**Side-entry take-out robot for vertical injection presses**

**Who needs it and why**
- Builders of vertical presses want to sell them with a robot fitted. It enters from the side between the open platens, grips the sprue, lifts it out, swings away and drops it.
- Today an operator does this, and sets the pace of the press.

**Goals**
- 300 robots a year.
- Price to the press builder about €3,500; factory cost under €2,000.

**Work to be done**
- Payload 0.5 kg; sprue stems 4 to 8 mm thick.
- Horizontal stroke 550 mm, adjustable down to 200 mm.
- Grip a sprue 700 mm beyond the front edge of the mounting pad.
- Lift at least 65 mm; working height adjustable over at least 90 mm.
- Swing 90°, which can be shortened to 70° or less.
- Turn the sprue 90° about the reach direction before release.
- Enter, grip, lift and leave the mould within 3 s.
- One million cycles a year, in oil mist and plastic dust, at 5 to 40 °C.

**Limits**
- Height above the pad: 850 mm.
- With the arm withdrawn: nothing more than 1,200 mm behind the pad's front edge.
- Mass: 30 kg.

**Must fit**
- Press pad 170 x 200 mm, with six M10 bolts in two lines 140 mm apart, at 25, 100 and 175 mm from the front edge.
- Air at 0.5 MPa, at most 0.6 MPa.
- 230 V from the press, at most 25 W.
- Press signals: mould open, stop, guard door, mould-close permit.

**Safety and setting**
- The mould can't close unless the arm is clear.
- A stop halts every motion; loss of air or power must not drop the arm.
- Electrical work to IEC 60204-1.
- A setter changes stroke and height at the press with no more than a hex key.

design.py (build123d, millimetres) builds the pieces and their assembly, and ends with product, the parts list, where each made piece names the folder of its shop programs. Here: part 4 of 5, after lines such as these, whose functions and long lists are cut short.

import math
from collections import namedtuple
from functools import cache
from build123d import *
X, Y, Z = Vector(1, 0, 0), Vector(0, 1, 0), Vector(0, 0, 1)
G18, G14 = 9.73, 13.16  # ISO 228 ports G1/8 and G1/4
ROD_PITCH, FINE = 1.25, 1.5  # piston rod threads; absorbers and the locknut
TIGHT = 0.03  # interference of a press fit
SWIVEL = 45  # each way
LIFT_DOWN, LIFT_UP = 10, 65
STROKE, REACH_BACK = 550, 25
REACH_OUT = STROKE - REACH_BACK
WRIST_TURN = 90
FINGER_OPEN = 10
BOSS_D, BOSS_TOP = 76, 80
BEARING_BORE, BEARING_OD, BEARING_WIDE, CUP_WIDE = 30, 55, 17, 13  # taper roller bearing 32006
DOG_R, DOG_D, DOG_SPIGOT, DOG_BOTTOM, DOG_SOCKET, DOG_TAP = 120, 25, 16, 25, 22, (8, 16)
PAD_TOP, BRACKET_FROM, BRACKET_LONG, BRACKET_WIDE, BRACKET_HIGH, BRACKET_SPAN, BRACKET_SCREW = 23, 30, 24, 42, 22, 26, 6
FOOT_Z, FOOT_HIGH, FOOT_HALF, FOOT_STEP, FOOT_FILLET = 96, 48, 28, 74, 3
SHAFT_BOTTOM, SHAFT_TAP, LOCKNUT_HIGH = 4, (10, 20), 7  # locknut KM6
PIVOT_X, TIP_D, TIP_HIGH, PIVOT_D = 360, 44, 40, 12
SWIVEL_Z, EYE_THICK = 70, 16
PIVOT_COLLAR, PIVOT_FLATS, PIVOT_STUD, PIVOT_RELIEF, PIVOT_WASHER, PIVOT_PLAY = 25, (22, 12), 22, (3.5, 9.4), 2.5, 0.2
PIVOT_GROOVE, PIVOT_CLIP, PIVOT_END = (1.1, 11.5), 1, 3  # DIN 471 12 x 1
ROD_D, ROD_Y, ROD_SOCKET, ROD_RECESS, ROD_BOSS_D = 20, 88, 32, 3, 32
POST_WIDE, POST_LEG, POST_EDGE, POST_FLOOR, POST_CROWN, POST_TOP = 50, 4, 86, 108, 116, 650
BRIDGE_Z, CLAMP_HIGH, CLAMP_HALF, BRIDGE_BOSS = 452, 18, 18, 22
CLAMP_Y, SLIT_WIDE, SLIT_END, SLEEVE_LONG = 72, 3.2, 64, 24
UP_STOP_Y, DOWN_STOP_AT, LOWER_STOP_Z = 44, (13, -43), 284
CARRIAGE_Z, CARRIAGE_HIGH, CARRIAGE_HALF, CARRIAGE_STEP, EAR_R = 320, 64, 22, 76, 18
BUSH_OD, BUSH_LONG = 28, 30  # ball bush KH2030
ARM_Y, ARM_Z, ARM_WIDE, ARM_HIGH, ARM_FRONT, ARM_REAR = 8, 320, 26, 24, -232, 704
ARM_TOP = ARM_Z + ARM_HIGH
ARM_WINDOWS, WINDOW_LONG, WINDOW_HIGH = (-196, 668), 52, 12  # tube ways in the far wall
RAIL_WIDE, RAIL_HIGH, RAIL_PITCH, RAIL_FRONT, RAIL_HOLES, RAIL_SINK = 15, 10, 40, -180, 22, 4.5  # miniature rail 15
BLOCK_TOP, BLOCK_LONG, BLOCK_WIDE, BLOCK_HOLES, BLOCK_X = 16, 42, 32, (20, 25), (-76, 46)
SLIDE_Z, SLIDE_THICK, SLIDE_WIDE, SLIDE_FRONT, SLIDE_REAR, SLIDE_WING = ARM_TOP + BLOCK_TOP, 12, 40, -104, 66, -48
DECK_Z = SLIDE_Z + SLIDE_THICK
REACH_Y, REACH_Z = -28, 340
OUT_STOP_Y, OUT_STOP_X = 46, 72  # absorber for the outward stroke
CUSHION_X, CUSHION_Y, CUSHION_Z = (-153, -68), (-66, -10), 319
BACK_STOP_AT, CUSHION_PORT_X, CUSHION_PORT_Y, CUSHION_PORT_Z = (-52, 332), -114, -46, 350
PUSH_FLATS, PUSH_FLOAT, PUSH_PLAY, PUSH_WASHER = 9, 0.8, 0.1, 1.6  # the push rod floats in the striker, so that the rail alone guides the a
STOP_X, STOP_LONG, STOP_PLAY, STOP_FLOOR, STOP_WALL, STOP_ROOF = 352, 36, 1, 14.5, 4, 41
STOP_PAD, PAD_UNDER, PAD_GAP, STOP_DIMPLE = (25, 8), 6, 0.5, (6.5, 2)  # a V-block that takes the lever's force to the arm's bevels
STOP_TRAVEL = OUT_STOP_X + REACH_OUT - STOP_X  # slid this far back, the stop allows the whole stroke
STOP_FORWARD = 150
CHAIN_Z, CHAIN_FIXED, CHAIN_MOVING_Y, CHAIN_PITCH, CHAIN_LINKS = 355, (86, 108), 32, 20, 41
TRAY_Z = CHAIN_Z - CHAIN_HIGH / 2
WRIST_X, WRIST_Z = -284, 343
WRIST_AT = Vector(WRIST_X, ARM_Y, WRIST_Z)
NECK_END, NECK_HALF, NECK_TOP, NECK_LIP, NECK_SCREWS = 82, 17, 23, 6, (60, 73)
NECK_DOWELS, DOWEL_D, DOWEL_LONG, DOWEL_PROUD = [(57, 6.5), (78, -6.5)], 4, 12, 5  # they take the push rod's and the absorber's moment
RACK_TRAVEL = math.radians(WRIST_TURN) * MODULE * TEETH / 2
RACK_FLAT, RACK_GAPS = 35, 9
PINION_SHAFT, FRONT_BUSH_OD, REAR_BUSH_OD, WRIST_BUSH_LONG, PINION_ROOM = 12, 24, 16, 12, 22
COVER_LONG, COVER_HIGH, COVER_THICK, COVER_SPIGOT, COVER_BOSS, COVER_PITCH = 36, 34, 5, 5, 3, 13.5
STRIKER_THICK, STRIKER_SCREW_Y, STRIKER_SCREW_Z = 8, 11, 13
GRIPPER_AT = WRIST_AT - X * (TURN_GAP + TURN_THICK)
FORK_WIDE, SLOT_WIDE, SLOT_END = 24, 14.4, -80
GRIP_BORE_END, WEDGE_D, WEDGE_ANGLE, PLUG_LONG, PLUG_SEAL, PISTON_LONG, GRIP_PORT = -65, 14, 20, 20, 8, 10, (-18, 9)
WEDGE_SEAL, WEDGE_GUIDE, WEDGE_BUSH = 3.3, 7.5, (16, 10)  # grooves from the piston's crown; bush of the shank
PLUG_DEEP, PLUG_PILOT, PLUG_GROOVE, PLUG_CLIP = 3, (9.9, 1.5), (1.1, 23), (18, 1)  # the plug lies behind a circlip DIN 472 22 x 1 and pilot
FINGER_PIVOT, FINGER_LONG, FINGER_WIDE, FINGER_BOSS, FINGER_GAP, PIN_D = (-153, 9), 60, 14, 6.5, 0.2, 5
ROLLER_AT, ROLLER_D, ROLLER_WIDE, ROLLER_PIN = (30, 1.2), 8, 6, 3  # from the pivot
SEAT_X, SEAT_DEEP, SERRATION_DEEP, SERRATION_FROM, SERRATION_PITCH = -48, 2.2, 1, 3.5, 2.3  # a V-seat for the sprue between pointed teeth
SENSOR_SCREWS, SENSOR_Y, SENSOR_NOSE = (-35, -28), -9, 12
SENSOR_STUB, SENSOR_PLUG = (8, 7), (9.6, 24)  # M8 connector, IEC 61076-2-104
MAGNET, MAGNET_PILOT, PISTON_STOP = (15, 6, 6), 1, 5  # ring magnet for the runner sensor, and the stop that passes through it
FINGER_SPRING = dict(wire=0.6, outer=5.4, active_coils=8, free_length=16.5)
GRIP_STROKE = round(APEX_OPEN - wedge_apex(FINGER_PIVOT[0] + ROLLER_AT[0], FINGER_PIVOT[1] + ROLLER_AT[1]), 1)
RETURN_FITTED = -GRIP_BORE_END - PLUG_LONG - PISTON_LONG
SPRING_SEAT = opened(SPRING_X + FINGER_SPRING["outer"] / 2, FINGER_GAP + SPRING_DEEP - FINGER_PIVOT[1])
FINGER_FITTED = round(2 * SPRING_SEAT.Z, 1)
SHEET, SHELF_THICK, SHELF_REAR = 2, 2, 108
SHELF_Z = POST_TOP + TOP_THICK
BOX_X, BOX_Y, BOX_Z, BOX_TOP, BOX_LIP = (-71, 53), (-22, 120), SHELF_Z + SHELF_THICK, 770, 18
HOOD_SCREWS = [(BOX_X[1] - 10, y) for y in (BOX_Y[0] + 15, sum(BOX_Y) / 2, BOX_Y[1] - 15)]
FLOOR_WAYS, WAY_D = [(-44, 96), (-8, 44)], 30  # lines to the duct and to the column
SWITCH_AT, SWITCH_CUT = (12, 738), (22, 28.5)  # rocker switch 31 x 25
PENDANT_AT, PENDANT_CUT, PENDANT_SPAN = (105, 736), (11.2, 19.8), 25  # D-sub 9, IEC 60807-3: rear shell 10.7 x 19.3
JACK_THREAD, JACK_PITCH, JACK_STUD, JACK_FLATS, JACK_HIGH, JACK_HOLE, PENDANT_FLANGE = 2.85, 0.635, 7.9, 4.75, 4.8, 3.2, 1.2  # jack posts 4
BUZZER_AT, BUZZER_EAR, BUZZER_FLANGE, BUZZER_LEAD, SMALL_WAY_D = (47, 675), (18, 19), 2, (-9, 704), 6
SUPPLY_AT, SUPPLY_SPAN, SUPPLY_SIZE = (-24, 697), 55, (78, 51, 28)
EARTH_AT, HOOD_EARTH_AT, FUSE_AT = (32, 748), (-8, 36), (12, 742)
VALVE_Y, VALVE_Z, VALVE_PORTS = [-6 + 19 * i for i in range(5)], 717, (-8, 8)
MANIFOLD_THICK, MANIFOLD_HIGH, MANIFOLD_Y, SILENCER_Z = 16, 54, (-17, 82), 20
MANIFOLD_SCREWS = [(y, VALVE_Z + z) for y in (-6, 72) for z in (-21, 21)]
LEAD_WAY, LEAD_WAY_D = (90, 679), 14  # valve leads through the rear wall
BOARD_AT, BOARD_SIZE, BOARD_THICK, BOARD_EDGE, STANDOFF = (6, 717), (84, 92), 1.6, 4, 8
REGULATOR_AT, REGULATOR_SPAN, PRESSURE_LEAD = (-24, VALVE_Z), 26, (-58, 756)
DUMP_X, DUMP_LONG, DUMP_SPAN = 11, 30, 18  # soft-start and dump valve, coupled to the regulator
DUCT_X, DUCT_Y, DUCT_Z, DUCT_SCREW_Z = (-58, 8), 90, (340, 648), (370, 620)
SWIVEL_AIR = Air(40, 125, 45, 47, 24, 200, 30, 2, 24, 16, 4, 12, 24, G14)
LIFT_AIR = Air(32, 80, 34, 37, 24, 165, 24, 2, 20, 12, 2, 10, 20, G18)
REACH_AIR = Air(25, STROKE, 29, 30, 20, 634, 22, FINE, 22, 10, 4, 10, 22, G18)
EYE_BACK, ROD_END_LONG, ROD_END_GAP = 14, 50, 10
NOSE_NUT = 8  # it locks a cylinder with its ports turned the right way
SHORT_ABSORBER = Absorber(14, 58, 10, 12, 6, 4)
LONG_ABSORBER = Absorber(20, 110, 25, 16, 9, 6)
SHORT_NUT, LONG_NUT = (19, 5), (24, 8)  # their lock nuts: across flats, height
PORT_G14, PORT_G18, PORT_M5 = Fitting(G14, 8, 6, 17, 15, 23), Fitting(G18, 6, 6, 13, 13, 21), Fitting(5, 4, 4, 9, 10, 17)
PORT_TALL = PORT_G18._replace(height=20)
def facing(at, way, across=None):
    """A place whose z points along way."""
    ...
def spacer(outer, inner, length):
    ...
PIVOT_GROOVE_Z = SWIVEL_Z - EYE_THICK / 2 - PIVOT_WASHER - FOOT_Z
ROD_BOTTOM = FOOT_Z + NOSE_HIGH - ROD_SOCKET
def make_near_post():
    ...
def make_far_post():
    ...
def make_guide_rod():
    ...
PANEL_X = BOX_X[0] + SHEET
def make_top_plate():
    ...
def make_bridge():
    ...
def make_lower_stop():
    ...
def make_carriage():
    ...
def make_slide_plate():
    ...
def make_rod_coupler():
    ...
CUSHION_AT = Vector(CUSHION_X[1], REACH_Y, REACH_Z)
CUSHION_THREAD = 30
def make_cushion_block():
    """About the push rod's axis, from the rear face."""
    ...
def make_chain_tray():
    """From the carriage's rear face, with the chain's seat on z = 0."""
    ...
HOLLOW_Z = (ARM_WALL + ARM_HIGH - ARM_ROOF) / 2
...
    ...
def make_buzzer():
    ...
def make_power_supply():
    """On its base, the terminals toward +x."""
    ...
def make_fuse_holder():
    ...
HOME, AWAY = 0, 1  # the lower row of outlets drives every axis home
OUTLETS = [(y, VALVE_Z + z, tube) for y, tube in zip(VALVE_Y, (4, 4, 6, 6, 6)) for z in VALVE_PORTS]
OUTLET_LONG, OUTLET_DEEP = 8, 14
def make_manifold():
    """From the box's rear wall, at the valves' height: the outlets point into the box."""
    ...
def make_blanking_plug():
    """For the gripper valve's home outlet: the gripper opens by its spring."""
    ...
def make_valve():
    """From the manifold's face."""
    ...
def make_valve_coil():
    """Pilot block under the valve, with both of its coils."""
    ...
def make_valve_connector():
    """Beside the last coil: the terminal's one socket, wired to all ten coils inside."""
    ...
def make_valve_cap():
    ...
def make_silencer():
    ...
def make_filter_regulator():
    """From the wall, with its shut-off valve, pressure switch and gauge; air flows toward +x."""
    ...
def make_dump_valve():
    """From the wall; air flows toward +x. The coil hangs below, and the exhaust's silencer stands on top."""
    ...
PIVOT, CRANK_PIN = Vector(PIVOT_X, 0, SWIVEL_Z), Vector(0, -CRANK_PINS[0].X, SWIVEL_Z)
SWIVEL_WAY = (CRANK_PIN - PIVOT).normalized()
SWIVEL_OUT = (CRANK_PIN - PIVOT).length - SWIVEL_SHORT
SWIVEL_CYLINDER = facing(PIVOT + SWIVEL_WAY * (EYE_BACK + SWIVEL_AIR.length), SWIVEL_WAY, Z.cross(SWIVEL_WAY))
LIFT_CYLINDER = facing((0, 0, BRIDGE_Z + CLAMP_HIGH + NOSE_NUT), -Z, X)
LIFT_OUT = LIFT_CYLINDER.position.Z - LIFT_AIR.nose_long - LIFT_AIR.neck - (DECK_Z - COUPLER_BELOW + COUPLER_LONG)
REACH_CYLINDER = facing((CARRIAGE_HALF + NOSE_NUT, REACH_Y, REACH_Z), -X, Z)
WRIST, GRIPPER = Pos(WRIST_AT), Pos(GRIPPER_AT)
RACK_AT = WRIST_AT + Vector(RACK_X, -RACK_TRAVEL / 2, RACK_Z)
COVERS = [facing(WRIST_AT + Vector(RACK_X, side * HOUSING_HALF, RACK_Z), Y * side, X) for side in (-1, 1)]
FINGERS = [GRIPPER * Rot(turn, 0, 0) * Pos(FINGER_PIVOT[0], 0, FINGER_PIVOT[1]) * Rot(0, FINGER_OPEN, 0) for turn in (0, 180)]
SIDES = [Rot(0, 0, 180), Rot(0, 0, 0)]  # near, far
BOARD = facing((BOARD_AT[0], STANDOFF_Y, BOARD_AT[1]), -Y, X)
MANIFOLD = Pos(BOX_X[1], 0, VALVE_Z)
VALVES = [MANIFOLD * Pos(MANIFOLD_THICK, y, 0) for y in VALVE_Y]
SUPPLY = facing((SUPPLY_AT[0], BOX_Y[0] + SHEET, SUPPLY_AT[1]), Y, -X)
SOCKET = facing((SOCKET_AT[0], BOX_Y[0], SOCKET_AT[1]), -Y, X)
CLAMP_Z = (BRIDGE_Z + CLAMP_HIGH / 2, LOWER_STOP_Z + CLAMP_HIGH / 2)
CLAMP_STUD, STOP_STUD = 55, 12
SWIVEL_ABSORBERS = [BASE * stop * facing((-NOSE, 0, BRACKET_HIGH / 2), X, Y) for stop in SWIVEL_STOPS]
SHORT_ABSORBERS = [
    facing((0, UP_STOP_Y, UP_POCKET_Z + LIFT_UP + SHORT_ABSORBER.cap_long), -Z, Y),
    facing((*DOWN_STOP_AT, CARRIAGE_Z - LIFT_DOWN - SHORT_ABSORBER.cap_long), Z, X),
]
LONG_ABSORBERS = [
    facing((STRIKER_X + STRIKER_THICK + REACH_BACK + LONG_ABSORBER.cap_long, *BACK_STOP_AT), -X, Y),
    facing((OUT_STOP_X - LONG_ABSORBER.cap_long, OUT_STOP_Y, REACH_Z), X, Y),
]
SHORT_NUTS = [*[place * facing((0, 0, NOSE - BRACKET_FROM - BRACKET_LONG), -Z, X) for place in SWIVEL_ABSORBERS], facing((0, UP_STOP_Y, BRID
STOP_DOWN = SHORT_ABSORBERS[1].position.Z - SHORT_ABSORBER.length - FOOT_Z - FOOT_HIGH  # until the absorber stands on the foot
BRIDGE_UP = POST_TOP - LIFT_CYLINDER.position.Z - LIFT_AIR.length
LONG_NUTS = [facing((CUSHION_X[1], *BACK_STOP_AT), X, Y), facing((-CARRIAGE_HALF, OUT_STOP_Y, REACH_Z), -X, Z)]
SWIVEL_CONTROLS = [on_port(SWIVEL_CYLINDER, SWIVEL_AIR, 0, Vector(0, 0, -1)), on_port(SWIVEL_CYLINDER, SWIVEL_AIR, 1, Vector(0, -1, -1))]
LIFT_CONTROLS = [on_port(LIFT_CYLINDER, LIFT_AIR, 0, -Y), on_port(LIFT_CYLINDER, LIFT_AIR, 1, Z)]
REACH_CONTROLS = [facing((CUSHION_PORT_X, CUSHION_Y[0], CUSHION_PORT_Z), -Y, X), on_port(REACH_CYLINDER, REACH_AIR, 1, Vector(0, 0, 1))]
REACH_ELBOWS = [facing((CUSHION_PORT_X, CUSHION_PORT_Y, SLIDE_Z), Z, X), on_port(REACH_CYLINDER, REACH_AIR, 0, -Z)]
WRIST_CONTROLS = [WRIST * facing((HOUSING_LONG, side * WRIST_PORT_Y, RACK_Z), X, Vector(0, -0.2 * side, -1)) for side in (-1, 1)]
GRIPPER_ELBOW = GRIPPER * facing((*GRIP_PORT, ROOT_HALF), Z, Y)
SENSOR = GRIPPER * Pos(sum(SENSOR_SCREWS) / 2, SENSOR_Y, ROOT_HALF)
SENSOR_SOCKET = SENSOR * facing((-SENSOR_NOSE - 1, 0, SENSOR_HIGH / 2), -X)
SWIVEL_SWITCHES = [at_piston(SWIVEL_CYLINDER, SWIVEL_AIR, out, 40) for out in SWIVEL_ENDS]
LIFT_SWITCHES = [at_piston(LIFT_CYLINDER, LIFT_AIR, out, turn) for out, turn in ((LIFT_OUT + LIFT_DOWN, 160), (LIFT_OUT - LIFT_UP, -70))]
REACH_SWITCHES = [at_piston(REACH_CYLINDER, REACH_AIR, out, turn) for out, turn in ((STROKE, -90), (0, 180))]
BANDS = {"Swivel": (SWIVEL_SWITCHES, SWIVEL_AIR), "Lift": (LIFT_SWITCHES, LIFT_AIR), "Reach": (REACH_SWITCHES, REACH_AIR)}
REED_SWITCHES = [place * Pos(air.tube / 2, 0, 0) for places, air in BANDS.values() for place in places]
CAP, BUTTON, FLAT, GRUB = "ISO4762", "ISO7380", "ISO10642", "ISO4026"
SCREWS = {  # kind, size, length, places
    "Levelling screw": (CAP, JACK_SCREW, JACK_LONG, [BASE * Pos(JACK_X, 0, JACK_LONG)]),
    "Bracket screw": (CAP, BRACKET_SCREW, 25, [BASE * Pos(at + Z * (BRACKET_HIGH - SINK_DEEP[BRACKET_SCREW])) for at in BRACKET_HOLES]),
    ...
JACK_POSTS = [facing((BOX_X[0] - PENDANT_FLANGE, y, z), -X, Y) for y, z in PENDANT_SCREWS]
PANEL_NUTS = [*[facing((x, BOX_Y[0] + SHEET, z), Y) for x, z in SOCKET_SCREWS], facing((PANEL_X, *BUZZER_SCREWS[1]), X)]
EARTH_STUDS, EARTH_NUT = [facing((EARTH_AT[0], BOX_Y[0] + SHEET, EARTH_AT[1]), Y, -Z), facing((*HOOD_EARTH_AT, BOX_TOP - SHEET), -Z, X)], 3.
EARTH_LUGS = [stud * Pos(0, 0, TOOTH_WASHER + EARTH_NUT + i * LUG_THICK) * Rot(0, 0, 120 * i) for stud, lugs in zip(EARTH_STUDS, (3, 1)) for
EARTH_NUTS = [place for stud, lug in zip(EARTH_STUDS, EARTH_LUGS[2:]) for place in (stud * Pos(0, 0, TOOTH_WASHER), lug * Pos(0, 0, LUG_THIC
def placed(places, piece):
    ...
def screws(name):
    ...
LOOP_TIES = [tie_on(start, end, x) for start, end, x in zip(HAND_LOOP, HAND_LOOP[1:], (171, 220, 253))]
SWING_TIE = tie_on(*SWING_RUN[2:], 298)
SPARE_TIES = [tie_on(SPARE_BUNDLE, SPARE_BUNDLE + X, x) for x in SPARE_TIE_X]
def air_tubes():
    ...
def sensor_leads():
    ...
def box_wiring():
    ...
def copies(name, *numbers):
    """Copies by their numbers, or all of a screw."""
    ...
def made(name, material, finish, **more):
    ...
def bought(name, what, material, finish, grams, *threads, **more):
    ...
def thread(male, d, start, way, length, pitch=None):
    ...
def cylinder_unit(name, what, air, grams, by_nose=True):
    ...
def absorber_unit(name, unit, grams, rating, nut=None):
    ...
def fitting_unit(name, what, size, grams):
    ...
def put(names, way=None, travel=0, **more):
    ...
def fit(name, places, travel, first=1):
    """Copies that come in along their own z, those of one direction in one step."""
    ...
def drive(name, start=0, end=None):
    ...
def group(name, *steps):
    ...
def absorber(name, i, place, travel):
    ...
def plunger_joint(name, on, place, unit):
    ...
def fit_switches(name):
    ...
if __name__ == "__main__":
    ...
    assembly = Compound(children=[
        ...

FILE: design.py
        Pos(PIVOT - Z * (EYE_THICK / 2 + PIVOT_WASHER)) * spacer(24, 13, PIVOT_WASHER),  # Pivot washer-1
        Pos(PIVOT_X, 0, FOOT_Z + PIVOT_GROOVE_Z - PIVOT_CLIP) * make_split_ring(15.1, PIVOT_GROOVE[1], PIVOT_CLIP, 3.3),  # Pivot circlip-1
        *placed(SWIVEL_CONTROLS, make_elbow(PORT_G14, needle=True)),  # Swivel speed controller
        *placed(SWIVEL_SWITCHES, make_switch_band(SWIVEL_AIR)),  # Swivel band
        *placed(SWIVEL_ABSORBERS, make_absorber_body(SHORT_ABSORBER)),  # Heavy absorber
        *placed(SWIVEL_ABSORBERS, make_absorber_plunger(SHORT_ABSORBER)),  # Heavy absorber plunger
        *placed(SHORT_ABSORBERS, make_absorber_body(SHORT_ABSORBER)),  # Short absorber
        *placed(SHORT_ABSORBERS, make_absorber_plunger(SHORT_ABSORBER)),  # Short absorber plunger
        *placed(SHORT_NUTS, make_nut(SHORT_ABSORBER.thread, *SHORT_NUT)),  # Short absorber nut
        *placed([Pos(0, y, ROD_BOTTOM) for y in (-ROD_Y, ROD_Y)], make_guide_rod()),  # Guide rod
        SIDES[0] * Pos(0, 0, FOOT_Z) * make_near_post(),  # Near post-1
        SIDES[1] * Pos(0, 0, FOOT_Z) * make_far_post(),  # Far post-1
        Pos(0, 0, POST_TOP) * make_top_plate(),  # Top plate-1
        Pos(0, 0, BRIDGE_Z) * make_bridge(),  # Bridge-1
        Pos(0, 0, LOWER_STOP_Z) * make_lower_stop(),  # Lower stop-1
        *placed([facing((CLAMP_HALF, -CLAMP_Y, z), X) for z in CLAMP_Z], spacer(11, 6.4, SLEEVE_LONG)),  # Lever sleeve
        *placed([facing((CLAMP_HALF + SLEEVE_LONG, -CLAMP_Y, z), X, way) for z, way in zip(CLAMP_Z, (Z, Vector(0, -0.3, -1)))], make_lever(CLAMP_STUD)),  # Clamp lever
        LIFT_CYLINDER * make_cylinder_body(LIFT_AIR),  # Lift cylinder-1
        LIFT_CYLINDER * make_nut(LIFT_AIR.nose, 32, NOSE_NUT),  # Lift nose nut-1
        LIFT_CYLINDER * Pos(0, 0, LIFT_OUT) * make_cylinder_rod(LIFT_AIR),  # Lift piston rod-1
        *placed(LIFT_CONTROLS, make_elbow(PORT_G18, needle=True)),  # Lift speed controller
        *placed(LIFT_SWITCHES, make_switch_band(LIFT_AIR)),  # Lift band
        Pos(0, 0, CARRIAGE_Z) * make_carriage(),  # Carriage-1
        *placed([Pos(0, y, CARRIAGE_Z + z) for y in (-ROD_Y, ROD_Y) for z in (0, CARRIAGE_HIGH - BUSH_LONG)], spacer(BUSH_OD + TIGHT, ROD_D + 0.05, BUSH_LONG)),  # Ball bush
        Pos(0, 0, DECK_Z) * make_rod_coupler(),  # Rod coupler-1
        Pos(0, 0, SLIDE_Z) * make_slide_plate(),  # Slide plate-1
        *placed([Pos(x, ARM_Y, ARM_TOP) for x in BLOCK_X], make_rail_block()),  # Rail block
        Pos(CUSHION_AT) * make_cushion_block(),  # Cushion block-1
        *placed(LONG_ABSORBERS, make_absorber_body(LONG_ABSORBER)),  # Long absorber
        *placed(LONG_ABSORBERS, make_absorber_plunger(LONG_ABSORBER)),  # Long absorber plunger
        *placed(LONG_NUTS, make_nut(LONG_ABSORBER.thread, *LONG_NUT)),  # Long absorber nut
        REACH_CYLINDER * make_cylinder_body(REACH_AIR),  # Reach cylinder-1
        REACH_CYLINDER * make_nut(REACH_AIR.nose, 27, NOSE_NUT),  # Reach nose nut-1
        REACH_CYLINDER * Pos(0, 0, REACH_BACK) * make_cylinder_rod(REACH_AIR),  # Reach piston rod-1
        REACH_CONTROLS[0] * make_elbow(PORT_G18, needle=True),  # Block speed controller-1
        REACH_CONTROLS[1] * make_elbow(PORT_G18, needle=True),  # Reach speed controller-1
        *placed(REACH_ELBOWS, make_elbow(PORT_TALL)),  # Reach elbow
        *placed(REACH_SWITCHES, make_switch_band(REACH_AIR)),  # Reach band
        *placed(REED_SWITCHES, make_reed_switch()),  # Reed switch
        Pos(CARRIAGE_HALF, 0, TRAY_Z) * make_chain_tray(),  # Chain tray-1
        Pos(*CHAIN_FIXED, CHAIN_Z) * make_cable_chain(),  # Cable chain-1
        Pos(ARM_FRONT, ARM_Y, ARM_Z) * make_arm(),  # Arm-1
        Pos(RAIL_FRONT, ARM_Y, ARM_TOP) * make_rail(),  # Rail-1
        *placed([facing((x, ARM_Y + ARM_WIDE / 2, ARM_Z + HOLLOW_Z), Y, X) for x in ARM_WINDOWS], make_window_liner()),  # Window liner
        Pos(ARM_REAR, ARM_Y, ARM_Z) * make_end_plate(),  # End plate-1
        Pos(STOP_X, ARM_Y, ARM_Z) * make_stroke_stop(),  # Stroke stop-1
        Pos(STOP_X, ARM_Y, ARM_Z) * make_stop_pad(),  # Stop pad-1
        facing((STOP_X + STOP_LONG / 2, ARM_Y, ARM_Z - PAD_UNDER + STOP_DIMPLE[1] - STOP_STUD), -Z, Vector(1, 0.6, 0)) * make_lever(STOP_STUD),  # Stop lever-1
        facing((STRIKER_X + STRIKER_THICK, REACH_Y, REACH_Z), X, Z) * make_push_rod(),  # Push rod-1
        facing((PUSH_REAR, REACH_Y, REACH_Z), X) * make_nut(10, 16, 5),  # Push rod jam nut-1
        facing((STRIKER_X - PUSH_PLAY, REACH_Y, REACH_Z), -X) * spacer(16, 8.4, PUSH_WASHER),  # Push rod washer-1
        facing((STRIKER_X - PUSH_PLAY - PUSH_WASHER, REACH_Y, REACH_Z), -X, Y) * make_stop_nut(),  # Push rod nut-1
        *placed([Pos(WRIST_X + x, ARM_Y + y, ARM_TOP + DOWEL_PROUD - DOWEL_LONG) for x, y in NECK_DOWELS], make_pin(DOWEL_D, DOWEL_LONG)),  # Neck dowel
        WRIST * Pos(NECK_END, 0, 0) * make_striker(),  # Striker-1
        WRIST * make_wrist_housing(),  # Wrist housing-1
        *placed(COVERS, make_wrist_cover()),  # Wrist cover
        facing(RACK_AT, Y, -Z) * make_rack_piston(),  # Rack piston-1
        facing(RACK_AT - Y * RACK_FLAT / 2, Y, -Z) * make_rack_head(),  # Rack head-1
        WRIST * facing((0, 0, 0), X, Y) * make_pinion_shaft(),  # Pinion shaft-1
        WRIST * facing((0, 0, 0), X) * make_front_bush(),  # Front bush-1
        WRIST * facing((WRIST_BUSH_LONG + PINION_ROOM, 0, 0), X) * spacer(REAR_BUSH_OD + TIGHT, PINION_SHAFT, WRIST_BUSH_LONG),  # Rear bush-1
        *placed(WRIST_CONTROLS, make_elbow(PORT_M5, needle=True)),  # Wrist speed controller
        *placed([*[facing(RACK_AT + Y * side * RACK_SEAL_Z, Y) for side in (-1, 1)], GRIPPER * facing((-PLUG_LONG - WEDGE_SEAL, 0, 0), X)], make_o_ring(16, 2)),  # Piston seal
        *placed([place * Pos(0, 0, -GUIDE_RING[2] / 2) for place in (*[facing(RACK_AT + Y * side * RACK_GUIDE_Z, Y) for side in (-1, 1)], GRIPPER * facing((-PLUG_LONG - WEDGE_GUIDE, 0, 0), X))], make_split_ring(*GUIDE_RING, 1.5)),  # Guide ring
        *placed([*[cover * Pos(0, 0, -COVER_SPIGOT / 2) for cover in COVERS], GRIPPER * facing((-PLUG_DEEP - PLUG_SEAL / 2, 0, 0), X)], make_o_ring(18, 1.5)),  # Cover seal
        GRIPPER * make_turning_plate(),  # Turning plate-1
        GRIPPER * make_gripper_body(),  # Gripper body-1
        GRIPPER * facing((-PLUG_DEEP, 0, 0), -X) * make_gripper_plug(),  # Gripper plug-1
        GRIPPER * facing((-PLUG_DEEP, 0, 0), X) * make_split_ring(PLUG_GROOVE[1], *PLUG_CLIP, 5),  # Plug circlip-1
        GRIPPER * facing((GRIP_BORE_END, 0, 0), -X) * spacer(WEDGE_BUSH[0] + TIGHT, WEDGE_D, WEDGE_BUSH[1]),  # Wedge bush-1
        GRIPPER * facing((-PLUG_LONG, 0, 0), -X, Z) * make_wedge_piston(),  # Wedge piston-1
        GRIPPER * facing((-PLUG_LONG, 0, 0), X) * spacer(*MAGNET),  # Piston magnet-1
        GRIPPER * facing((GRIP_BORE_END, 0, 0), X) * make_return_spring(),  # Return spring-1
        *placed(FINGERS, make_finger()),  # Finger
        *placed([GRIPPER * facing((FINGER_PIVOT[0], -FORK_WIDE / 2, side * FINGER_PIVOT[1]), Y) for side in (1, -1)], make_pin(PIN_D, FORK_WIDE)),  # Finger pin
        *placed([finger * facing((ROLLER_AT[0], -ROLLER_WIDE / 2, ROLLER_AT[1]), Y) for finger in FINGERS], make_roller()),  # Roller
        *placed([finger * facing((ROLLER_AT[0], -FINGER_WIDE / 2, ROLLER_AT[1]), Y) for finger in FINGERS], make_pin(ROLLER_PIN, FINGER_WIDE)),  # Roller pin
        GRIPPER * Pos(SPRING_SEAT.X - FINGER_SPRING["outer"] / 2, 0, -FINGER_FITTED / 2) * make_finger_spring(),  # Finger spring-1
        GRIPPER_ELBOW * make_elbow(PORT_M5),  # Gripper elbow-1
        SENSOR * make_runner_sensor(),  # Runner sensor-1
        SENSOR_SOCKET * make_sensor_plug(),  # Sensor plug-1
        Pos(0, 0, DUCT_Z[0]) * make_duct(),  # Duct-1
        Pos(0, 0, SHELF_Z) * make_valve_shelf(),  # Valve shelf-1
        Pos(0, 0, BOX_Z) * make_box_body(),  # Box body-1
        Pos(0, 0, BOX_Z) * make_box_hood(),  # Box hood-1
        Pos(0, 0, BOX_Z + SHEET) * make_mains_cover(),  # Mains cover-1
        *placed([facing((x, y, BOX_TOP - 2 * SHEET), -Z) for x, y in HOOD_SCREWS], make_clinch_nut()),  # Clinch nut
        *placed([facing((x, BOX_Y[1], z), -Y) for x, z in STANDOFFS], spacer(STANDOFF_HOLE, 3, STANDOFF)),  # Standoff
        *placed([Pos(x, y, BOX_Z + SHEET) for x, y in FLOOR_WAYS], make_edge_bush()),  # Edge bush
        facing((BOX_X[1] - SHEET, *LEAD_WAY), X) * make_grommet(LEAD_WAY_D, 10, SHEET),  # Lead grommet-1
        *placed([facing((BOX_X[0], *BUZZER_LEAD), X), facing((PRESSURE_LEAD[0], BOX_Y[1], PRESSURE_LEAD[1]), -Y)], make_grommet(SMALL_WAY_D, 4, SHEET)),  # Small grommet
        BOARD * make_controller_board(),  # Controller board-1
        SUPPLY * make_power_supply(),  # Power supply-1
        facing((FUSE_AT[0], BOX_Y[0] + SHEET, FUSE_AT[1]), Y, X) * make_fuse_holder(),  # Fuse holder-1
        SOCKET * make_socket_shell(),  # Press socket-1
        SOCKET * make_socket_insert(),  # Press socket insert-1
        facing((BOX_X[0], *SWITCH_AT), -X, -Y) * make_rocker_switch(),  # Main switch-1
        facing((BOX_X[0], *PENDANT_AT), -X, -Y) * make_pendant_socket(),  # Pendant socket-1
        *placed(JACK_POSTS, make_jack_post()),  # Jack post
        *placed([facing((PANEL_X, y, z), X, Y) for y, z in PENDANT_SCREWS], make_nut(JACK_THREAD, JACK_FLATS, 1.6)),  # Jack nut
        facing((BOX_X[0], *BUZZER_AT), -X, Vector(0, *BUZZER_EAR)) * make_buzzer(),  # Buzzer-1
        MANIFOLD * make_manifold(),  # Manifold-1
        facing((BOX_X[1] - OUTLET_LONG, *OUTLETS[HOME][:2]), -X) * make_blanking_plug(),  # Blanking plug-1
        *placed(VALVES, make_valve()),  # Valve
        *placed(VALVES, make_valve_coil()),  # Valve coil
        *placed(VALVES, make_valve_cap()),  # Valve cap
        VALVES[-1] * make_valve_connector(),  # Valve connector-1
        *placed([MANIFOLD * facing((MANIFOLD_THICK / 2, MANIFOLD_Y[0], z), -Y) for z in (-SILENCER_Z, SILENCER_Z)], make_silencer()),  # Silencer
        Pos(REGULATOR_AT[0], BOX_Y[1], REGULATOR_AT[1]) * make_filter_regulator(),  # Filter regulator-1
        Pos(DUMP_X, BOX_Y[1], REGULATOR_AT[1]) * make_dump_valve(),  # Dump valve-1
        *placed(LOOP_TIES, make_cable_tie(10.4)),  # Cable tie
        *placed([tie * Pos(0, 0, -STRAP_WIDE / 2) for tie in SPARE_TIES], spacer(10.4 + 2 * STRAP_THICK, 10.4, STRAP_WIDE)),  # Lead strap
        SWING_TIE * make_cable_tie(13.4),  # Tube tie-1
        *placed(PANEL_NUTS, make_nut(3, 5.5, 2.4)),  # Panel nut
        *placed(EARTH_STUDS, make_toothed_washer()),  # Earth washer
        *placed(EARTH_NUTS, make_nut(4, 7, EARTH_NUT)),  # Earth nut
        *placed(EARTH_LUGS, make_earth_lug()),  # Earth lug
        *screws("Levelling screw"),  # Levelling screw
        *screws("Bracket screw"),  # Bracket screw
        *screws("Crank screw"),  # Crank screw
        *screws("Seal cap screw"),  # Seal cap screw
        *screws("Crank pin screw"),  # Crank pin screw
        *screws("Hub screw"),  # Hub screw
        *screws("Dog screw"),  # Dog screw
        *screws("Clip screw"),  # Clip screw
        *screws("Rod foot screw"),  # Rod foot screw
        *screws("Rod top screw"),  # Rod top screw
        *screws("Post screw"),  # Post screw
        *screws("Post top screw"),  # Post top screw
        *screws("Bridge screw"),  # Bridge screw
        *screws("Deck screw"),  # Deck screw
        *screws("Block screw"),  # Block screw
        *screws("Cushion screw"),  # Cushion screw
        *screws("Tray screw"),  # Tray screw
        *screws("Chain screw"),  # Chain screw
        *screws("Chain end screw"),  # Chain end screw
        *screws("Rail screw"),  # Rail screw
        *screws("Limit screw"),  # Limit screw
        *screws("End plate screw"),  # End plate screw
        *screws("Neck screw"),  # Neck screw
        *screws("Striker screw"),  # Striker screw
        *screws("Cover screw"),  # Cover screw
        *screws("Shaft end screw"),  # Shaft end screw
        *screws("Wrist set screw"),  # Wrist set screw
        *screws("Gripper screw"),  # Gripper screw
        *screws("Sensor screw"),  # Sensor screw
        *screws("Duct screw"),  # Duct screw
        *screws("Box screw"),  # Box screw
        *screws("Hood screw"),  # Hood screw
        *screws("Socket screw"),  # Socket screw
        *screws("Supply screw"),  # Supply screw
        *screws("Earth screw"),  # Earth screw
        *screws("Mains cover screw"),  # Mains cover screw
        *screws("Buzzer screw"),  # Buzzer screw
        *screws("Manifold screw"),  # Manifold screw
        *screws("Regulator screw"),  # Regulator screw
        *screws("Board screw"),  # Board screw
    ])

    AL, PROFILE, CAST, STEEL, TURNING, PLATE = "aluminium 6061-T6", "aluminium 6063-T6", "aluminium A356", "steel C45", "free-cutting steel 11SMnPb30", "mild steel S235"
    WHITE, BRIGHT, BLACK = "#e4eaee paint", "aluminium", "#1a1b1f anodised aluminium"
    BEARING = "taper roller bearing 32006, 30 x 55 x 17"
    GUIDE = "profile rail miniature 15, 880 long, with two carriage blocks, 4.61 kN each"
    TERMINAL = "valve terminal with five 5/3 closed-centre solenoid valves, two coils 24 V DC 1 W each, one multi-pin socket, push-in outlets"
    ROUND_SOCKET = "flanged circular socket, shell 28, mixed insert with barrier: L, N and leading earth 250 V 5 A, 14 signal pins"
    PLUNGERS = [("swivel absorber in", "base", "Stop dog-1"), ("swivel absorber out", "base", "Stop dog-1"), ("lift absorber up", "bridge", "Carriage-1"), ("lift absorber down", "lower stop", "Carriage-1"),
                ("reach absorber back", "carriage", "Striker-1"), ("reach absorber out", "carriage", "Stroke stop-1")]
    PLUNGER_COPIES = [c for name in ("Heavy", "Short", "Long") for c in copies(f"{name} absorber plunger", 1, 2)]
    ALONG_BASE = [place.z_axis.direction for place in SWIVEL_ABSORBERS]

    product = {
        "name": "HA-550 pneumatic side-entry take-out robot (sprue picker)",
        "yearly": 300,

        "pieces": {
            **made("Base", CAST, WHITE), **made("Absorber bracket", AL, BRIGHT, threads=[thread(False, SHORT_ABSORBER.thread, (-BRACKET_LONG / 2, 0, BRACKET_HIGH / 2), X, BRACKET_LONG, FINE)]), **made("Crank", PLATE, "zinc steel"), **made("Seal cap", AL, BRIGHT),
            **made("Swivel shaft", STEEL, "blackened steel"), **made("Foot", CAST, WHITE, threads=[thread(False, PIVOT_D, (PIVOT_X, 0, 0), Z, PIVOT_STUD + 3)]), **made("Hub cap", TURNING, "zinc steel"), **made("Stop dog", STEEL, "zinc steel"),
            **made("Crank spacer", TURNING, "blackened steel"), **made("Pivot pin", STEEL, "blackened steel", threads=[thread(True, PIVOT_D, (0, 0, PIVOT_RELIEF[0]), Z, PIVOT_STUD - PIVOT_RELIEF[0])]),
            **made("Guide rod", "hardened shaft steel", "ground steel"), **made("Near post", PROFILE, BRIGHT), **made("Far post", PROFILE, BRIGHT), **made("Top plate", AL, BLACK),
            **made("Bridge", AL, BRIGHT, threads=[thread(False, SHORT_ABSORBER.thread, (0, UP_STOP_Y, 0), Z, CLAMP_HIGH, FINE), thread(False, LIFT_AIR.nose, (0, 0, 0), Z, CLAMP_HIGH, LIFT_AIR.nose_pitch)]), **made("Lower stop", AL, BRIGHT),
            **made("Carriage", AL, BLACK, threads=[thread(False, LONG_ABSORBER.thread, (CARRIAGE_HALF, OUT_STOP_Y, REACH_Z - CARRIAGE_Z), -X, 2 * CARRIAGE_HALF, FINE)]), **made("Rod coupler", TURNING, "blackened steel"),
            **made("Slide plate", AL, BRIGHT), **made("Cushion block", AL, BLACK, threads=[thread(False, LONG_ABSORBER.thread, Vector(CUSHION_X[1], *BACK_STOP_AT) - CUSHION_AT, -X, CUSHION_THREAD, FINE)]), **made("Chain tray", PLATE, "black paint"),
            **made("Arm", PROFILE, BRIGHT), **made("End plate", AL, BRIGHT), **made("Stroke stop", AL, BLACK), **made("Stop pad", STEEL, "zinc steel"), **made("Push rod", STEEL, "zinc steel"), **made("Striker", STEEL, "zinc steel"),
            **made("Wrist housing", AL, BRIGHT), **made("Wrist cover", AL, BRIGHT),
            **made("Rack piston", "alloy steel 42CrMo4", "nickel", threads=[thread(False, HEAD_TAP[0], (0, 0, -RACK_FLAT / 2), Z, HEAD_TAP[1])]),
            **made("Rack head", TURNING, "nickel", threads=[thread(True, HEAD_TAP[0], (0, 0, HEAD_RELIEF[0]), Z, HEAD_STUD - HEAD_RELIEF[0])]), **made("Pinion shaft", "alloy steel 42CrMo4", "steel"),
            **made("Front bush", "phosphor bronze", "bronze"), **made("Turning plate", AL, WHITE),
            **made("Gripper body", AL, "#4b4f58 anodised aluminium"), **made("Gripper plug", AL, BRIGHT), **made("Wedge piston", STEEL, "nickel"),
            **made("Finger", STEEL, "zinc steel"), **made("Roller", "bearing steel 100Cr6", "ground steel"),
            **made("Return spring", "spring steel", "blackened steel"), **made("Finger spring", "spring steel", "blackened steel"),
            **made("Duct", PLATE, "black paint"), **made("Valve shelf", PLATE, "black paint"), **made("Box body", PLATE, WHITE), **made("Box hood", PLATE, WHITE),
            **made("Mains cover", "PC V0", "clear"), **made("Controller board", "FR4", "green plastic"),

            **bought("Bearing cup", BEARING, "bearing steel", "ground steel", 56), **bought("Bearing cone", BEARING, "bearing steel", "ground steel", 114),
            **bought("Circlip", "bore circlip DIN 472 55 x 2", "spring steel", "blackened steel", 9, flexible=True),
            **bought("Shaft seal", "rotary shaft seal 35 x 52 x 7, type A", "rubber NBR", "black rubber", 12),
            **bought("End cap", "sealing end cover 55 x 6, rubber-covered steel", "rubber NBR", "black rubber", 16),
            **bought("Locknut", "self-locking bearing locknut KM6, M30 x 1.5", "steel", "blackened steel", 43, thread(False, BEARING_BORE, (0, 0, 0), Z, LOCKNUT_HIGH, FINE)),
            **bought("Key", "parallel key DIN6885 A 8 x 7 x 32", "steel C45", "ground steel", 13),
            **bought("Tube clip", "P-clip 14", "PA6", "black plastic", 2),
            **cylinder_unit("Swivel", "round air cylinder 40 x 125, cushioned, rear eye, magnetic piston, 754 N at 6 bar", SWIVEL_AIR, (520, 330), by_nose=False),
            **cylinder_unit("Lift", "round air cylinder 32 x 80, magnetic piston, 483 N at 6 bar", LIFT_AIR, (270, 150)),
            **cylinder_unit("Reach", "round air cylinder 25 x 550, magnetic piston, 295 N at 6 bar", REACH_AIR, (400, 420)),
            **bought("Rod end", "female rod end M12 x 1.25, bore 12, 19 kN", "steel", "blackened steel", 81, thread(False, 12, (ROD_END_LONG, 0, 0), -X, 22, ROD_PITCH)),
            **bought("Rod end ball", "female rod end M12 x 1.25, bore 12, 19 kN", "bearing steel", "chrome", 26),
            "Pivot washer": {"bought": "ISO7089 M12"}, "Push rod washer": {"bought": "ISO7089 M8"}, "Rod end nut": {"bought": "ISO4035 M12x1.25"}, "Push rod jam nut": {"bought": "ISO4035 M10x1.25"}, "Push rod nut": {"bought": "ISO7040 M8"},
            "Panel nut": {"bought": "ISO4032 M3"}, "Earth nut": {"bought": "ISO4032 M4"}, "Clinch nut": {"bought": "CLINCH M4"}, "Standoff": {"bought": "STANDOFF M3x8"},
            **bought("Pivot circlip", "shaft circlip DIN 471 12 x 1", "spring steel", "blackened steel", 0.5, flexible=True),
            **bought("Plug circlip", "bore circlip DIN 472 22 x 1", "spring steel", "blackened steel", 1, flexible=True),
            **bought("Guide ring", "split piston guide ring 20 x 17 x 2, bronze-filled PTFE", "PTFE", "brown plastic", 0.5, flexible=True),
            **bought("Wedge bush", "wrapped composite bush 14 x 16 x 10, PTFE lined", "steel", "bronze", 3.5),
            **bought("Lead strap", "hook-and-loop cable strap, 10 wide, nylon", "PA66", "black plastic", 0.5, flexible=True),
            **bought("Cable tie", "cable tie 2.5 x 100, nylon, 80 N", "PA66", "black plastic", 0.3, flexible=True), **bought("Tube tie", "cable tie 2.5 x 100, nylon, 80 N", "PA66", "black plastic", 0.3, flexible=True),
            **fitting_unit("Swivel speed controller", "meter-out speed controller with residual-pressure release, G1/4, 6 mm tube", PORT_G14, 32),
            **fitting_unit("Lift speed controller", "meter-out speed controller with residual-pressure release, G1/8, 6 mm tube", PORT_G18, 18),
            **fitting_unit("Reach speed controller", "meter-out speed controller with residual-pressure release, G1/8, 6 mm tube", PORT_G18, 18),
            **fitting_unit("Block speed controller", "meter-in speed controller with residual-pressure release, G1/8, 6 mm tube", PORT_G18, 18),  # its tube leads to the cylinder, so it meters the exhaust
            **fitting_unit("Wrist speed controller", "meter-out speed controller M5, 4 mm tube", PORT_M5, 8),
            **fitting_unit("Reach elbow", "long push-in elbow G1/8, 6 mm tube", PORT_TALL, 16),
            **bought("Gripper elbow", "push-in elbow M5, 4 mm tube", "brass", "black plastic", 5, thread(True, 5, (0, 0, 0), -Z, PORT_M5.thread_long)),
            **bought("Reed switch", "reed switch 24 V, cylinder position sensor", "PA6", "black plastic", 3),
            **{key: entry for name, (_, air) in BANDS.items() for key, entry in bought(f"{name} band", f"sensor band clip for a {air.bore} mm cylinder, with socket head screw M3", "stainless steel", "stainless steel", air.tube // 12, flexible=True).items()},
            **absorber_unit("Heavy absorber", SHORT_ABSORBER, 56, "20 J, for 180 to 400 kg from 0.06 m/s"),
            **absorber_unit("Short absorber", SHORT_ABSORBER, 56, "20 J, for 20 to 200 kg", SHORT_NUT), **absorber_unit("Long absorber", LONG_ABSORBER, 200, "40 J, for 5 to 50 kg", LONG_NUT),
            **bought("Lever sleeve", "spacer sleeve 6.4 x 11 x 24", "steel", "zinc steel", 12),
            **bought("Clamp lever", "adjustable clamping lever M6 x 55, lever 45 mm", "zinc", "light grey paint", 46, thread(True, 6, (0, 0, 0), -Z, CLAMP_STUD)),
            **bought("Stop lever", "adjustable clamping lever M6 x 12, lever 45 mm", "zinc", "light grey paint", 36, thread(True, 6, (0, 0, 0), -Z, STOP_STUD)),
            **bought("Ball bush", "linear ball bush KH2030, 20 x 28 x 30, sealed, 1630 N", "bearing steel", "ground steel", 33),
            **bought("Rail", GUIDE, "bearing steel", "ground steel", 930),
            **bought("Rail block", GUIDE, "bearing steel", "ground steel", 59, *[thread(False, 3, (sx * BLOCK_HOLES[0] / 2, sy * BLOCK_HOLES[1] / 2, BLOCK_TOP), -Z, 4) for sx in (-1, 1) for sy in (-1, 1)]),
            **bought("Cable chain", "cable chain 12 x 19, R38, pitch 20, with end brackets", "PA6", "black plastic", 75, flexible=True),
            **bought("Rear bush", "sintered bronze bush 12 x 16 x 12", "sintered bronze", "bronze", 7),
            "Piston seal": {"bought": "ORING 16x2", "material": "rubber NBR"}, "Cover seal": {"bought": "ORING 18x1.5", "material": "rubber NBR"},
            **bought("Window liner", "oval snap bushing for a 52 x 12 slot", "PA6", "black plastic", 0.7),
            **bought("Piston magnet", "ring magnet 15 x 6 x 6, NdFeB N42", "NdFeB", "nickel", 7),
            **{key: entry for name, d, long in (("Finger pin", PIN_D, FORK_WIDE), ("Roller pin", ROLLER_PIN, FINGER_WIDE), ("Neck dowel", DOWEL_D, DOWEL_LONG))
               for key, entry in bought(name, f"hardened dowel pin {d} m6 x {long}, steel, ISO 8734", "hardened steel, 60 HRC", "ground steel", round(0.0062 * d * d * long, 1)).items()},
            **bought("Runner sensor", "magnetic position sensor 24 V with teach-in and M8 connector, runner check", "PA6", "black plastic", 9, thread(True, SENSOR_STUB[0], (-SENSOR_NOSE, 0, SENSOR_HIGH / 2), -X, SENSOR_STUB[1], 1)),
            **bought("Sensor plug", "moulded M8 plug of the sensor's lead, 3 poles, keyed", "TPU", "black plastic", 4, thread(False, SENSOR_STUB[0], (0, 0, 0), Z, SENSOR_STUB[1], 1)),
            **bought("Earth washer", "toothed lock washer DIN 6797 A 4.3", "spring steel", "zinc steel", 0.1),
            **bought("Earth lug", "ring terminal M4, 1.5 mm2, bent 90 degrees", "copper", "nickel", 1),
            **bought("Edge bush", "snap bushing for a 30 mm hole", "PA6", "black plastic", 2),
            **bought("Lead grommet", "cable grommet, hole 14, bore 10", "rubber", "black rubber", 1),
            **bought("Small grommet", "cable grommet, hole 6, bore 4", "rubber", "black rubber", 0.2),
            **bought("Power supply", "enclosed power supply 24 V 25 W, 1.1 A, 78 x 51 x 28", "aluminium", "aluminium", 170, *[thread(False, 3, (side * SUPPLY_SPAN / 2, 0, 0), Z, 4) for side in (-1, 1)]),
            **bought("Fuse holder", "covered fuse holder with fuse 5 x 20, T1 A 250 V", "PA6", "black plastic", 6, thread(False, 3, (0, 0, 0), Z, 6)),
            **bought("Press socket", ROUND_SOCKET, "zinc", "nickel", 40), **bought("Press socket insert", ROUND_SOCKET, "PBT-GF30", "#2a2233 plastic", 12),
            **bought("Main switch", "snap-in mains rocker switch, two poles, 250 V 16 A", "PA6", "#15241c plastic", 15),
            **bought("Pendant socket", "D-sub socket 9 poles", "steel", "zinc steel", 8),
            **bought("Jack post", "D-sub jack post 4-40 UNC, 4.8 high, stud 7.9", "brass", "nickel", 1, thread(True, JACK_THREAD, (0, 0, 0), -Z, JACK_STUD, JACK_PITCH)),
            **bought("Jack nut", "small hex nut 4-40 UNC", "brass", "nickel", 0.2, thread(False, JACK_THREAD, (0, 0, 0), Z, 1.6, JACK_PITCH)),
            **bought("Buzzer", "piezo alarm buzzer 24 V, 42 mm", "ABS", "#1c2230 plastic", 14),
            **bought("Manifold", TERMINAL, "aluminium", "aluminium", 200, *[thread(False, 4, (0, y, z - VALVE_Z), X, 9) for y, z in MANIFOLD_SCREWS],
                     *[thread(False, G18, (MANIFOLD_THICK / 2, MANIFOLD_Y[0], side * SILENCER_Z), Y, 7) for side in (-1, 1)]),
            **bought("Valve", TERMINAL, "aluminium", "aluminium", 40), **bought("Valve coil", TERMINAL, "PA6", "black plastic", 55), **bought("Valve cap", TERMINAL, "PA6", "black plastic", 6),
            **bought("Valve connector", TERMINAL, "PA6", "black plastic", 15),
            **bought("Blanking plug", "push-in blanking plug 4 mm", "PA6", "black plastic", 0.5),
            **bought("Silencer", "silencer G1/8", "PA6", "black plastic", 3, thread(True, G18, (0, 0, 0), -Z, 6)),
            **bought("Filter regulator", "filter regulator 10 bar with shut-off valve, gauge and pressure switch 24 V, 8 mm tube", "aluminium", "dark grey paint", 260, *[thread(False, 4, (side * REGULATOR_SPAN / 2, 0, 0), Y, 9) for side in (-1, 1)]),
            **bought("Dump valve", "soft-start and dump valve 3/2, normally exhausting, solenoid 24 V DC 2.5 W, with silencer, 8 mm tube", "aluminium", "dark grey paint", 190, *[thread(False, 4, (side * DUMP_SPAN / 2, 0, 0), Y, 9) for side in (-1, 1)]),
            **{name: {"bought": f"{kind} M{size}x{length}", "finish": "zinc steel" if kind in (BUTTON, FLAT) else "blackened steel"} for name, (kind, size, length, _) in SCREWS.items()},
        },
        "bodies": {
            "base": ["Base-1"],
            "column": ["Foot-1", "Swivel shaft-1", "Locknut-1", "Key-1", "Hub cap-1", "Stop dog-1", "Tube clip-1", "Pivot pin-1", "Pivot washer-1", "Pivot circlip-1", "Near post-1", "Far post-1", "Top plate-1",
                       "Duct-1", "Valve shelf-1", "Box body-1", "Box hood-1", "Lead grommet-1", "Controller board-1", "Power supply-1", "Fuse holder-1", "Press socket-1",
                       "Press socket insert-1", "Main switch-1", "Pendant socket-1", "Buzzer-1", "Manifold-1", "Blanking plug-1", "Filter regulator-1", "Dump valve-1", "Valve connector-1", "Mains cover-1", "Tube tie-1",
                       *copies("Clinch nut", 1, 2, 3),
                       *[c for name in ("Bearing cone", "Guide rod", "Edge bush", "Small grommet", "Silencer", "Earth washer", "Jack post", "Jack nut") for c in copies(name, 1, 2)],
                       *[c for name in ("Standoff", "Earth nut", "Earth lug") for c in copies(name, 1, 2, 3, 4)],
                       *[c for name in ("Valve", "Valve coil", "Valve cap", "Panel nut") for c in copies(name, 1, 2, 3, 4, 5)],
                       *[c for name in ("Hub", "Dog", "Clip", "Rod foot", "Rod top", "Post", "Post top", "Duct", "Box", "Hood", "Socket", "Supply", "Earth", "Mains cover", "Buzzer", "Manifold", "Regulator", "Board") for c in copies(f"{name} screw")]],
            "bridge": ["Bridge-1", "Bridge screw-1", "Lever sleeve-1", "Clamp lever-1", "Lift cylinder-1", "Lift nose nut-1", "Short absorber-1", "Short absorber nut-3",
                       *copies("Lift speed controller", 1, 2), *copies("Lift band", 1, 2), *copies("Reed switch", 3, 4)],
            "lower stop": ["Lower stop-1", "Lever sleeve-2", "Clamp lever-2", "Short absorber-2", "Short absorber nut-4"],
            "swivel cylinder": ["Swivel cylinder-1", *copies("Swivel speed controller", 1, 2), *copies("Swivel band", 1, 2), *copies("Reed switch", 1, 2)],
            "swivel rod": ["Swivel piston rod-1", "Rod end-1", "Rod end nut-1"],
            "carriage": ["Carriage-1", "Lift piston rod-1", "Rod coupler-1", "Slide plate-1", "Cushion block-1", "Reach cylinder-1", "Reach nose nut-1", "Block speed controller-1", "Reach speed controller-1", "Chain tray-1", "Cable chain-1", *copies("Cable tie", 1, 2, 3), *copies("Lead strap", 1, 2), *copies("Ball bush", 1, 2, 3, 4), *copies("Reed switch", 5, 6),
                         *[c for name in ("Rail block", "Long absorber", "Long absorber nut", "Reach elbow", "Reach band") for c in copies(name, 1, 2)],
                         *[c for name in ("Deck", "Block", "Cushion", "Tray", "Chain") for c in copies(f"{name} screw")]],
            "arm": ["Arm-1", "Rail-1", "End plate-1", "Reach piston rod-1", "Push rod-1", "Push rod jam nut-1", "Push rod washer-1", "Push rod nut-1", "Striker-1", "Wrist housing-1", "Front bush-1", "Rear bush-1",
                    *[c for name in ("Wrist cover", "Cover seal", "Wrist speed controller", "Window liner", "Neck dowel") for c in copies(name, 1, 2)],
                    *[c for name in ("Rail", "Limit", "End plate", "Chain end", "Neck", "Striker", "Cover") for c in copies(f"{name} screw")]],
            "stroke stop": ["Stroke stop-1", "Stop pad-1", "Stop lever-1"],
            "rack": ["Rack piston-1", "Rack head-1", *copies("Piston seal", 1, 2), *copies("Guide ring", 1, 2)],
            "hand": ["Pinion shaft-1", "Turning plate-1", "Gripper body-1", "Gripper plug-1", "Plug circlip-1", "Wedge bush-1", "Cover seal-3", "Return spring-1", "Gripper elbow-1", "Runner sensor-1", "Sensor plug-1", *copies("Finger pin", 1, 2),
                     *[c for name in ("Shaft end", "Wrist set", "Gripper", "Sensor") for c in copies(f"{name} screw")]],
            "wedge": ["Wedge piston-1", "Piston seal-3", "Guide ring-3", "Piston magnet-1"],
            "upper finger": ["Finger-1", "Roller-1", "Roller pin-1", "Finger spring-1"],
            "lower finger": ["Finger-2", "Roller-2", "Roller pin-2"],
            **{name: [copy] for (name, _, _), copy in zip(PLUNGERS, PLUNGER_COPIES)},
        },
        "joins": [
            *[[c, "Base-1", "snap"] for c in copies("Circlip", 1, 2)], *[[c, "Base-1", "press"] for c in copies("Bearing cup", 1, 2)],
            ["Bearing cone-2", "Swivel shaft-1", "press"], ["Shaft seal-1", "Seal cap-1", "press"], ["End cap-1", "Base-1", "press"],
            ["Pivot circlip-1", "Pivot pin-1", "snap"], ["Plug circlip-1", "Gripper body-1", "snap"], ["Wedge bush-1", "Gripper body-1", "press"], *[[c, "Arm-1", "press"] for c in copies("Neck dowel", 1, 2)],
            *[[f"Guide ring-{i}", piston, "snap"] for i, piston in enumerate(("Rack head-1", "Rack piston-1", "Wedge piston-1"), 1)],
            *[[f"{name} band-{i}", other, "clamp"] for k, name in enumerate(BANDS) for i in (1, 2) for other in (f"{name} cylinder-1", f"Reed switch-{2 * k + i}")],
            *[[c, "Arm-1", "press"] for c in copies("Window liner", 1, 2)],  # they snap in by catches that are not drawn
            *[[c, "Carriage-1", "press"] for c in copies("Ball bush", 1, 2, 3, 4)],
            ["Front bush-1", "Wrist housing-1", "press"], ["Rear bush-1", "Wrist housing-1", "press"], ["Piston magnet-1", "Wedge piston-1", "glue"],
            *[[f"Finger pin-{i}", "Gripper body-1", "press"] for i in (1, 2)], *[[f"Roller pin-{i}", f"Finger-{i}", "press"] for i in (1, 2)],
            *[[c, "Box body-1", "press"] for c in (*copies("Clinch nut", 1, 2, 3), *copies("Standoff", 1, 2, 3, 4))],
            *[[c, "Box body-1", "press"] for c in copies("Edge bush", 1, 2)],  # they snap in by catches that are not drawn
            ["Blanking plug-1", "Manifold-1", "press"],  # the outlet's collet grips it, as it does a tube
            ["Lead grommet-1", "Box body-1", "snap"], ["Small grommet-1", "Box hood-1", "snap"], ["Small grommet-2", "Box body-1", "snap"], ["Main switch-1", "Box hood-1", "snap"],
        ],
        "joints": [
            {"name": "swivel", "type": "hinge", "on": "base", "moves": "column", "at": [0, 0, BOSS_TOP], "axis": [0, 0, 1], "range": [-SWIVEL, SWIVEL]},
            {"name": "cylinder pivot", "type": "hinge", "on": "column", "moves": "swivel cylinder", "at": list(PIVOT), "axis": [0, 0, 1], "range": [-6, 2]},
            {"name": "swivel stroke", "type": "slide", "on": "swivel cylinder", "moves": "swivel rod", "at": list(SWIVEL_CYLINDER.position), "axis": list(SWIVEL_WAY), "range": [-SWIVEL_OUT, SWIVEL_AIR.stroke - SWIVEL_OUT]},
            {"name": "height setting", "type": "slide", "on": "column", "moves": "bridge", "at": [0, -ROD_Y, BRIDGE_Z], "axis": [0, 0, 1], "range": [-STOP_DOWN - LIFT_DOWN, BRIDGE_UP],
             "after": {"lift setting": -STOP_DOWN}, "holds_by": ["Bridge-1", "Guide rod-1"]},
            {"name": "lift setting", "type": "slide", "on": "column", "moves": "lower stop", "at": [0, -ROD_Y, LOWER_STOP_Z], "axis": [0, 0, 1], "range": [-STOP_DOWN, LIFT_DOWN + LIFT_UP],
             "after": {"lift": LIFT_UP}, "holds_by": ["Lower stop-1", "Guide rod-1"]},
            {"name": "lift", "type": "slide", "on": "bridge", "moves": "carriage", "at": [0, 0, CARRIAGE_Z], "axis": [0, 0, 1], "range": [-LIFT_DOWN, LIFT_UP]},
            {"name": "reach", "type": "slide", "on": "carriage", "moves": "arm", "at": [0, ARM_Y, ARM_TOP], "axis": [-1, 0, 0], "range": [-REACH_BACK, REACH_OUT], "after": {"stroke setting": STOP_TRAVEL}},
            {"name": "stroke setting", "type": "slide", "on": "arm", "moves": "stroke stop", "at": [STOP_X, ARM_Y, ARM_Z], "axis": [1, 0, 0], "range": [-STOP_FORWARD, STOP_TRAVEL], "holds_by": ["Stop pad-1", "Arm-1"]},
            {"name": "wrist", "type": "hinge", "on": "arm", "moves": "hand", "at": list(WRIST_AT), "axis": [-1, 0, 0], "range": [0, WRIST_TURN]},
            {"name": "wrist rack", "type": "slide", "on": "arm", "moves": "rack", "at": list(RACK_AT), "axis": [0, 1, 0], "range": [0, RACK_TRAVEL]},
            {"name": "grip", "type": "slide", "on": "hand", "moves": "wedge", "at": list(GRIPPER_AT), "axis": [-1, 0, 0], "range": [0, GRIP_STROKE]},
            *[{"name": name, "type": "hinge", "on": "hand", "moves": name, "at": list(finger.position), "axis": [0, -side, 0], "range": [0, FINGER_OPEN + 0.1]} for name, finger, side in zip(("upper finger", "lower finger"), FINGERS, (1, -1))],
            *[plunger_joint(name, on, place, unit) for (name, on, _), place, unit in zip(PLUNGERS, SWIVEL_ABSORBERS + SHORT_ABSORBERS + LONG_ABSORBERS, [SHORT_ABSORBER] * 4 + [LONG_ABSORBER] * 2)],
        ],
        "stops": [{"joint": "stroke setting", "at": at, "between": ["Stop pad-1", f"Limit screw-{i}"]} for i, at in enumerate((-STOP_FORWARD, STOP_TRAVEL), 1)],
        "loops": [{"between": ["swivel rod", "base"], "at": list(CRANK_PIN), "axis": [0, 0, 1]}],
        "couples": [{"follows": "wrist", "drive": "wrist rack", "ratio": WRIST_TURN / RACK_TRAVEL, "between": ["Pinion shaft-1", "Rack piston-1"]}],
        "followers": [
            *[{"joint": name, "between": [f"Roller-{i}", "Wedge piston-1"], "toward": -1} for i, name in enumerate(("upper finger", "lower finger"), 1)],
            *[{"joint": name, "between": [copy, striker], "toward": 1} for (name, _, striker), copy in zip(PLUNGERS, PLUNGER_COPIES)],
        ],
        "springs": [
            {"copy": "Return spring-1", "from": ["hand", list(GRIPPER_AT + X * GRIP_BORE_END)], "to": ["wedge", list(GRIPPER_AT + X * (GRIP_BORE_END + RETURN_FITTED))]},
            {"copy": "Finger spring-1", **{end: [name, list(GRIPPER_AT + Vector(SPRING_SEAT.X - FINGER_SPRING["outer"] / 2, 0, side * FINGER_FITTED / 2))] for end, name, side in (("from", "upper finger", 1), ("to", "lower finger", -1))}},
        ],
        "slings": [["Cable chain-1", "carriage", "arm"]],  # a chain of rigid links that rolls about its bend, drawn as one piece
        # Forces at 0.5 MPa on the weaker stroke; peak at 0.6 MPa on the stronger.
        "drives": [
            {"joint": "swivel", "by": ["Swivel cylinder-1", "Swivel piston rod-1"], "rated": 26, "peak": 60, "speed": 110},
            {"joint": "lift", "by": ["Lift cylinder-1", "Lift piston rod-1"], "rated": 345, "peak": 483, "speed": 300},
            {"joint": "reach", "by": ["Reach cylinder-1", "Reach piston rod-1"], "rated": 206, "peak": 295, "speed": 1500},
            {"joint": "wrist rack", "by": ["Wrist housing-1", "Rack piston-1"], "rated": 157, "peak": 188, "speed": 47},  # 1.4 N m and 300 degrees a second at the wrist
            {"joint": "grip", "by": ["Gripper body-1", "Wedge piston-1"], "rated": 157, "peak": 188, "speed": 150},  # on the piston; the return spring takes 41 N of it when shut
        ],
        "tools": [{"on": "Finger-1", "at": list((FINGERS[0] * Pos(SEAT_X, 0, FINGER_FACE)).position), "payload_kg": 0.5}],
        # Mains, 100 to 240 V, 0.4 A, behind the mains cover: press socket, fuse T1 A, two-pole main switch, power supply; earth to its own stud on bare metal, and on to the supply, its 0 V and the hood.
        # 24 V, 1.1 A: power supply to the controller board. 5 V, 60 mA: the board's regulator, for the microcontroller and the RS-485 driver. Pendant: 24 V behind its own fuse, RS-485 and both stop channels, grey 4 mm cable.
        # Stop channel A: the pendant's button, the press's button and its guard door in series feed all ten valve coils and both permit relays. The valves spring to their closed centres: every axis halts, the lift stays up and the fingers keep the part.
        # Stop channel B: the second contacts of both buttons feed the dump valve, which shuts off the supply and empties the terminal. A relay on it passes the pendant's stop to the press. Loss of mains does what both channels do.
        # Nothing moves when a stop is released. At a new start the controller opens one valve at a time toward home (the swivel's away from the press, unless the arm-back link is in) and lets the dump valve fill it slowly; buttons on the speed controllers let trapped air out by hand.
        # Ten valve coils, 42 mA each, five at a time: a low-side switch each, grey 6 mm cable to the terminal's socket. Dump valve, 0.1 A: a switch, 3 mm lead. Buzzer, 20 mA: a switch, red and black leads.
        # Mould-close permit: two force-guided relays in series, both read back; the controller pulls one, and only the swivel-out reed switch can pull the other. A soldered link adds the arm-back switch where the mould lies beyond the withdrawn fingertips and their sprue. Ejector permit: a third relay. Mould open: an input. All in the grey 6 mm press cable.
        # Six reed switches, the runner sensor and the pressure switch: the board's inputs, one 3 mm lead and one plug each.
        # Air, 0.5 MPa: filter regulator, dump valve, 8 mm tube, valve terminal, 6 mm tubes to the cylinders, 4 mm tubes to wrist and gripper. Home is arm back, carriage up, swivel toward the press, wrist unturned and fingers open.
        # Leads end on the board in keyed plugs, and no plug fits a header of another kind; the plugs are not drawn
        "cables": [*air_tubes(), *sensor_leads(), *box_wiring()],
        "order": [
            group("swivel unit",
                  put("Base-1"), put("Circlip-1", -Z, 36), put("Circlip-2", Z, 24), put("Bearing cup-1", -Z, 34), put("Bearing cup-2", Z, 20), put("Bearing cone-2", Z, 20),
                  put("Swivel shaft-1", Z, 80), put("Bearing cone-1", -Z, 34), put("Locknut-1", -Z, 16), put("End cap-1", -Z, 8),
                  put(copies("Absorber bracket", 1, 2), Z, 30), *drive("Bracket screw"), *[absorber("Heavy absorber", i, SWIVEL_ABSORBERS[i - 1], 70) for i in (1, 2)],
                  *[put(f"Short absorber nut-{i}", -ALONG_BASE[i - 1], 30) for i in (1, 2)],
                  put("Crank-1", Z, 110), *drive("Crank screw"), put("Seal cap-1", Z, 72), put("Shaft seal-1", Z, 70), *drive("Seal cap screw"), put("Key-1", X, 10), *drive("Levelling screw"),
                  group("swivel drive",
                        put(["Swivel cylinder-1", "Swivel piston rod-1"]), put("Rod end nut-1", SWIVEL_WAY, 24), put(["Rod end-1", "Rod end ball-1"], SWIVEL_WAY, 18),
                        *fit("Swivel speed controller", SWIVEL_CONTROLS, 12), *fit_switches("Swivel")),
                  put("Crank spacer-1", Z, 10), put("@swivel drive", Z, 40), put("Crank spacer-2", Z, 10), *drive("Crank pin screw"),
                  group("foot",
                        put("Foot-1"), put("Stop dog-1", -Z, DOG_SOCKET + 4), *drive("Dog screw"), put("Pivot pin-1", -Z, PIVOT_STUD + 2), put("Tube clip-1", Z, 12), *drive("Clip screw"), put(copies("Guide rod", 1, 2), Z, 36), *drive("Rod foot screw")),
                  put("@foot", Z, 90), put("Hub cap-1", Z, 10), *drive("Hub screw"), put("Pivot washer-1", -Z, 10), put("Pivot circlip-1", -Z, 6)),
            put("@swivel unit"),
            group("lower stop", put("Lower stop-1"), absorber("Short absorber", 2, SHORT_ABSORBERS[1], 40), put("Short absorber nut-4", -Z, 42)),
            put("@lower stop", Z, 410), put("Lever sleeve-2", X, 10), put("Clamp lever-2", X, 60),
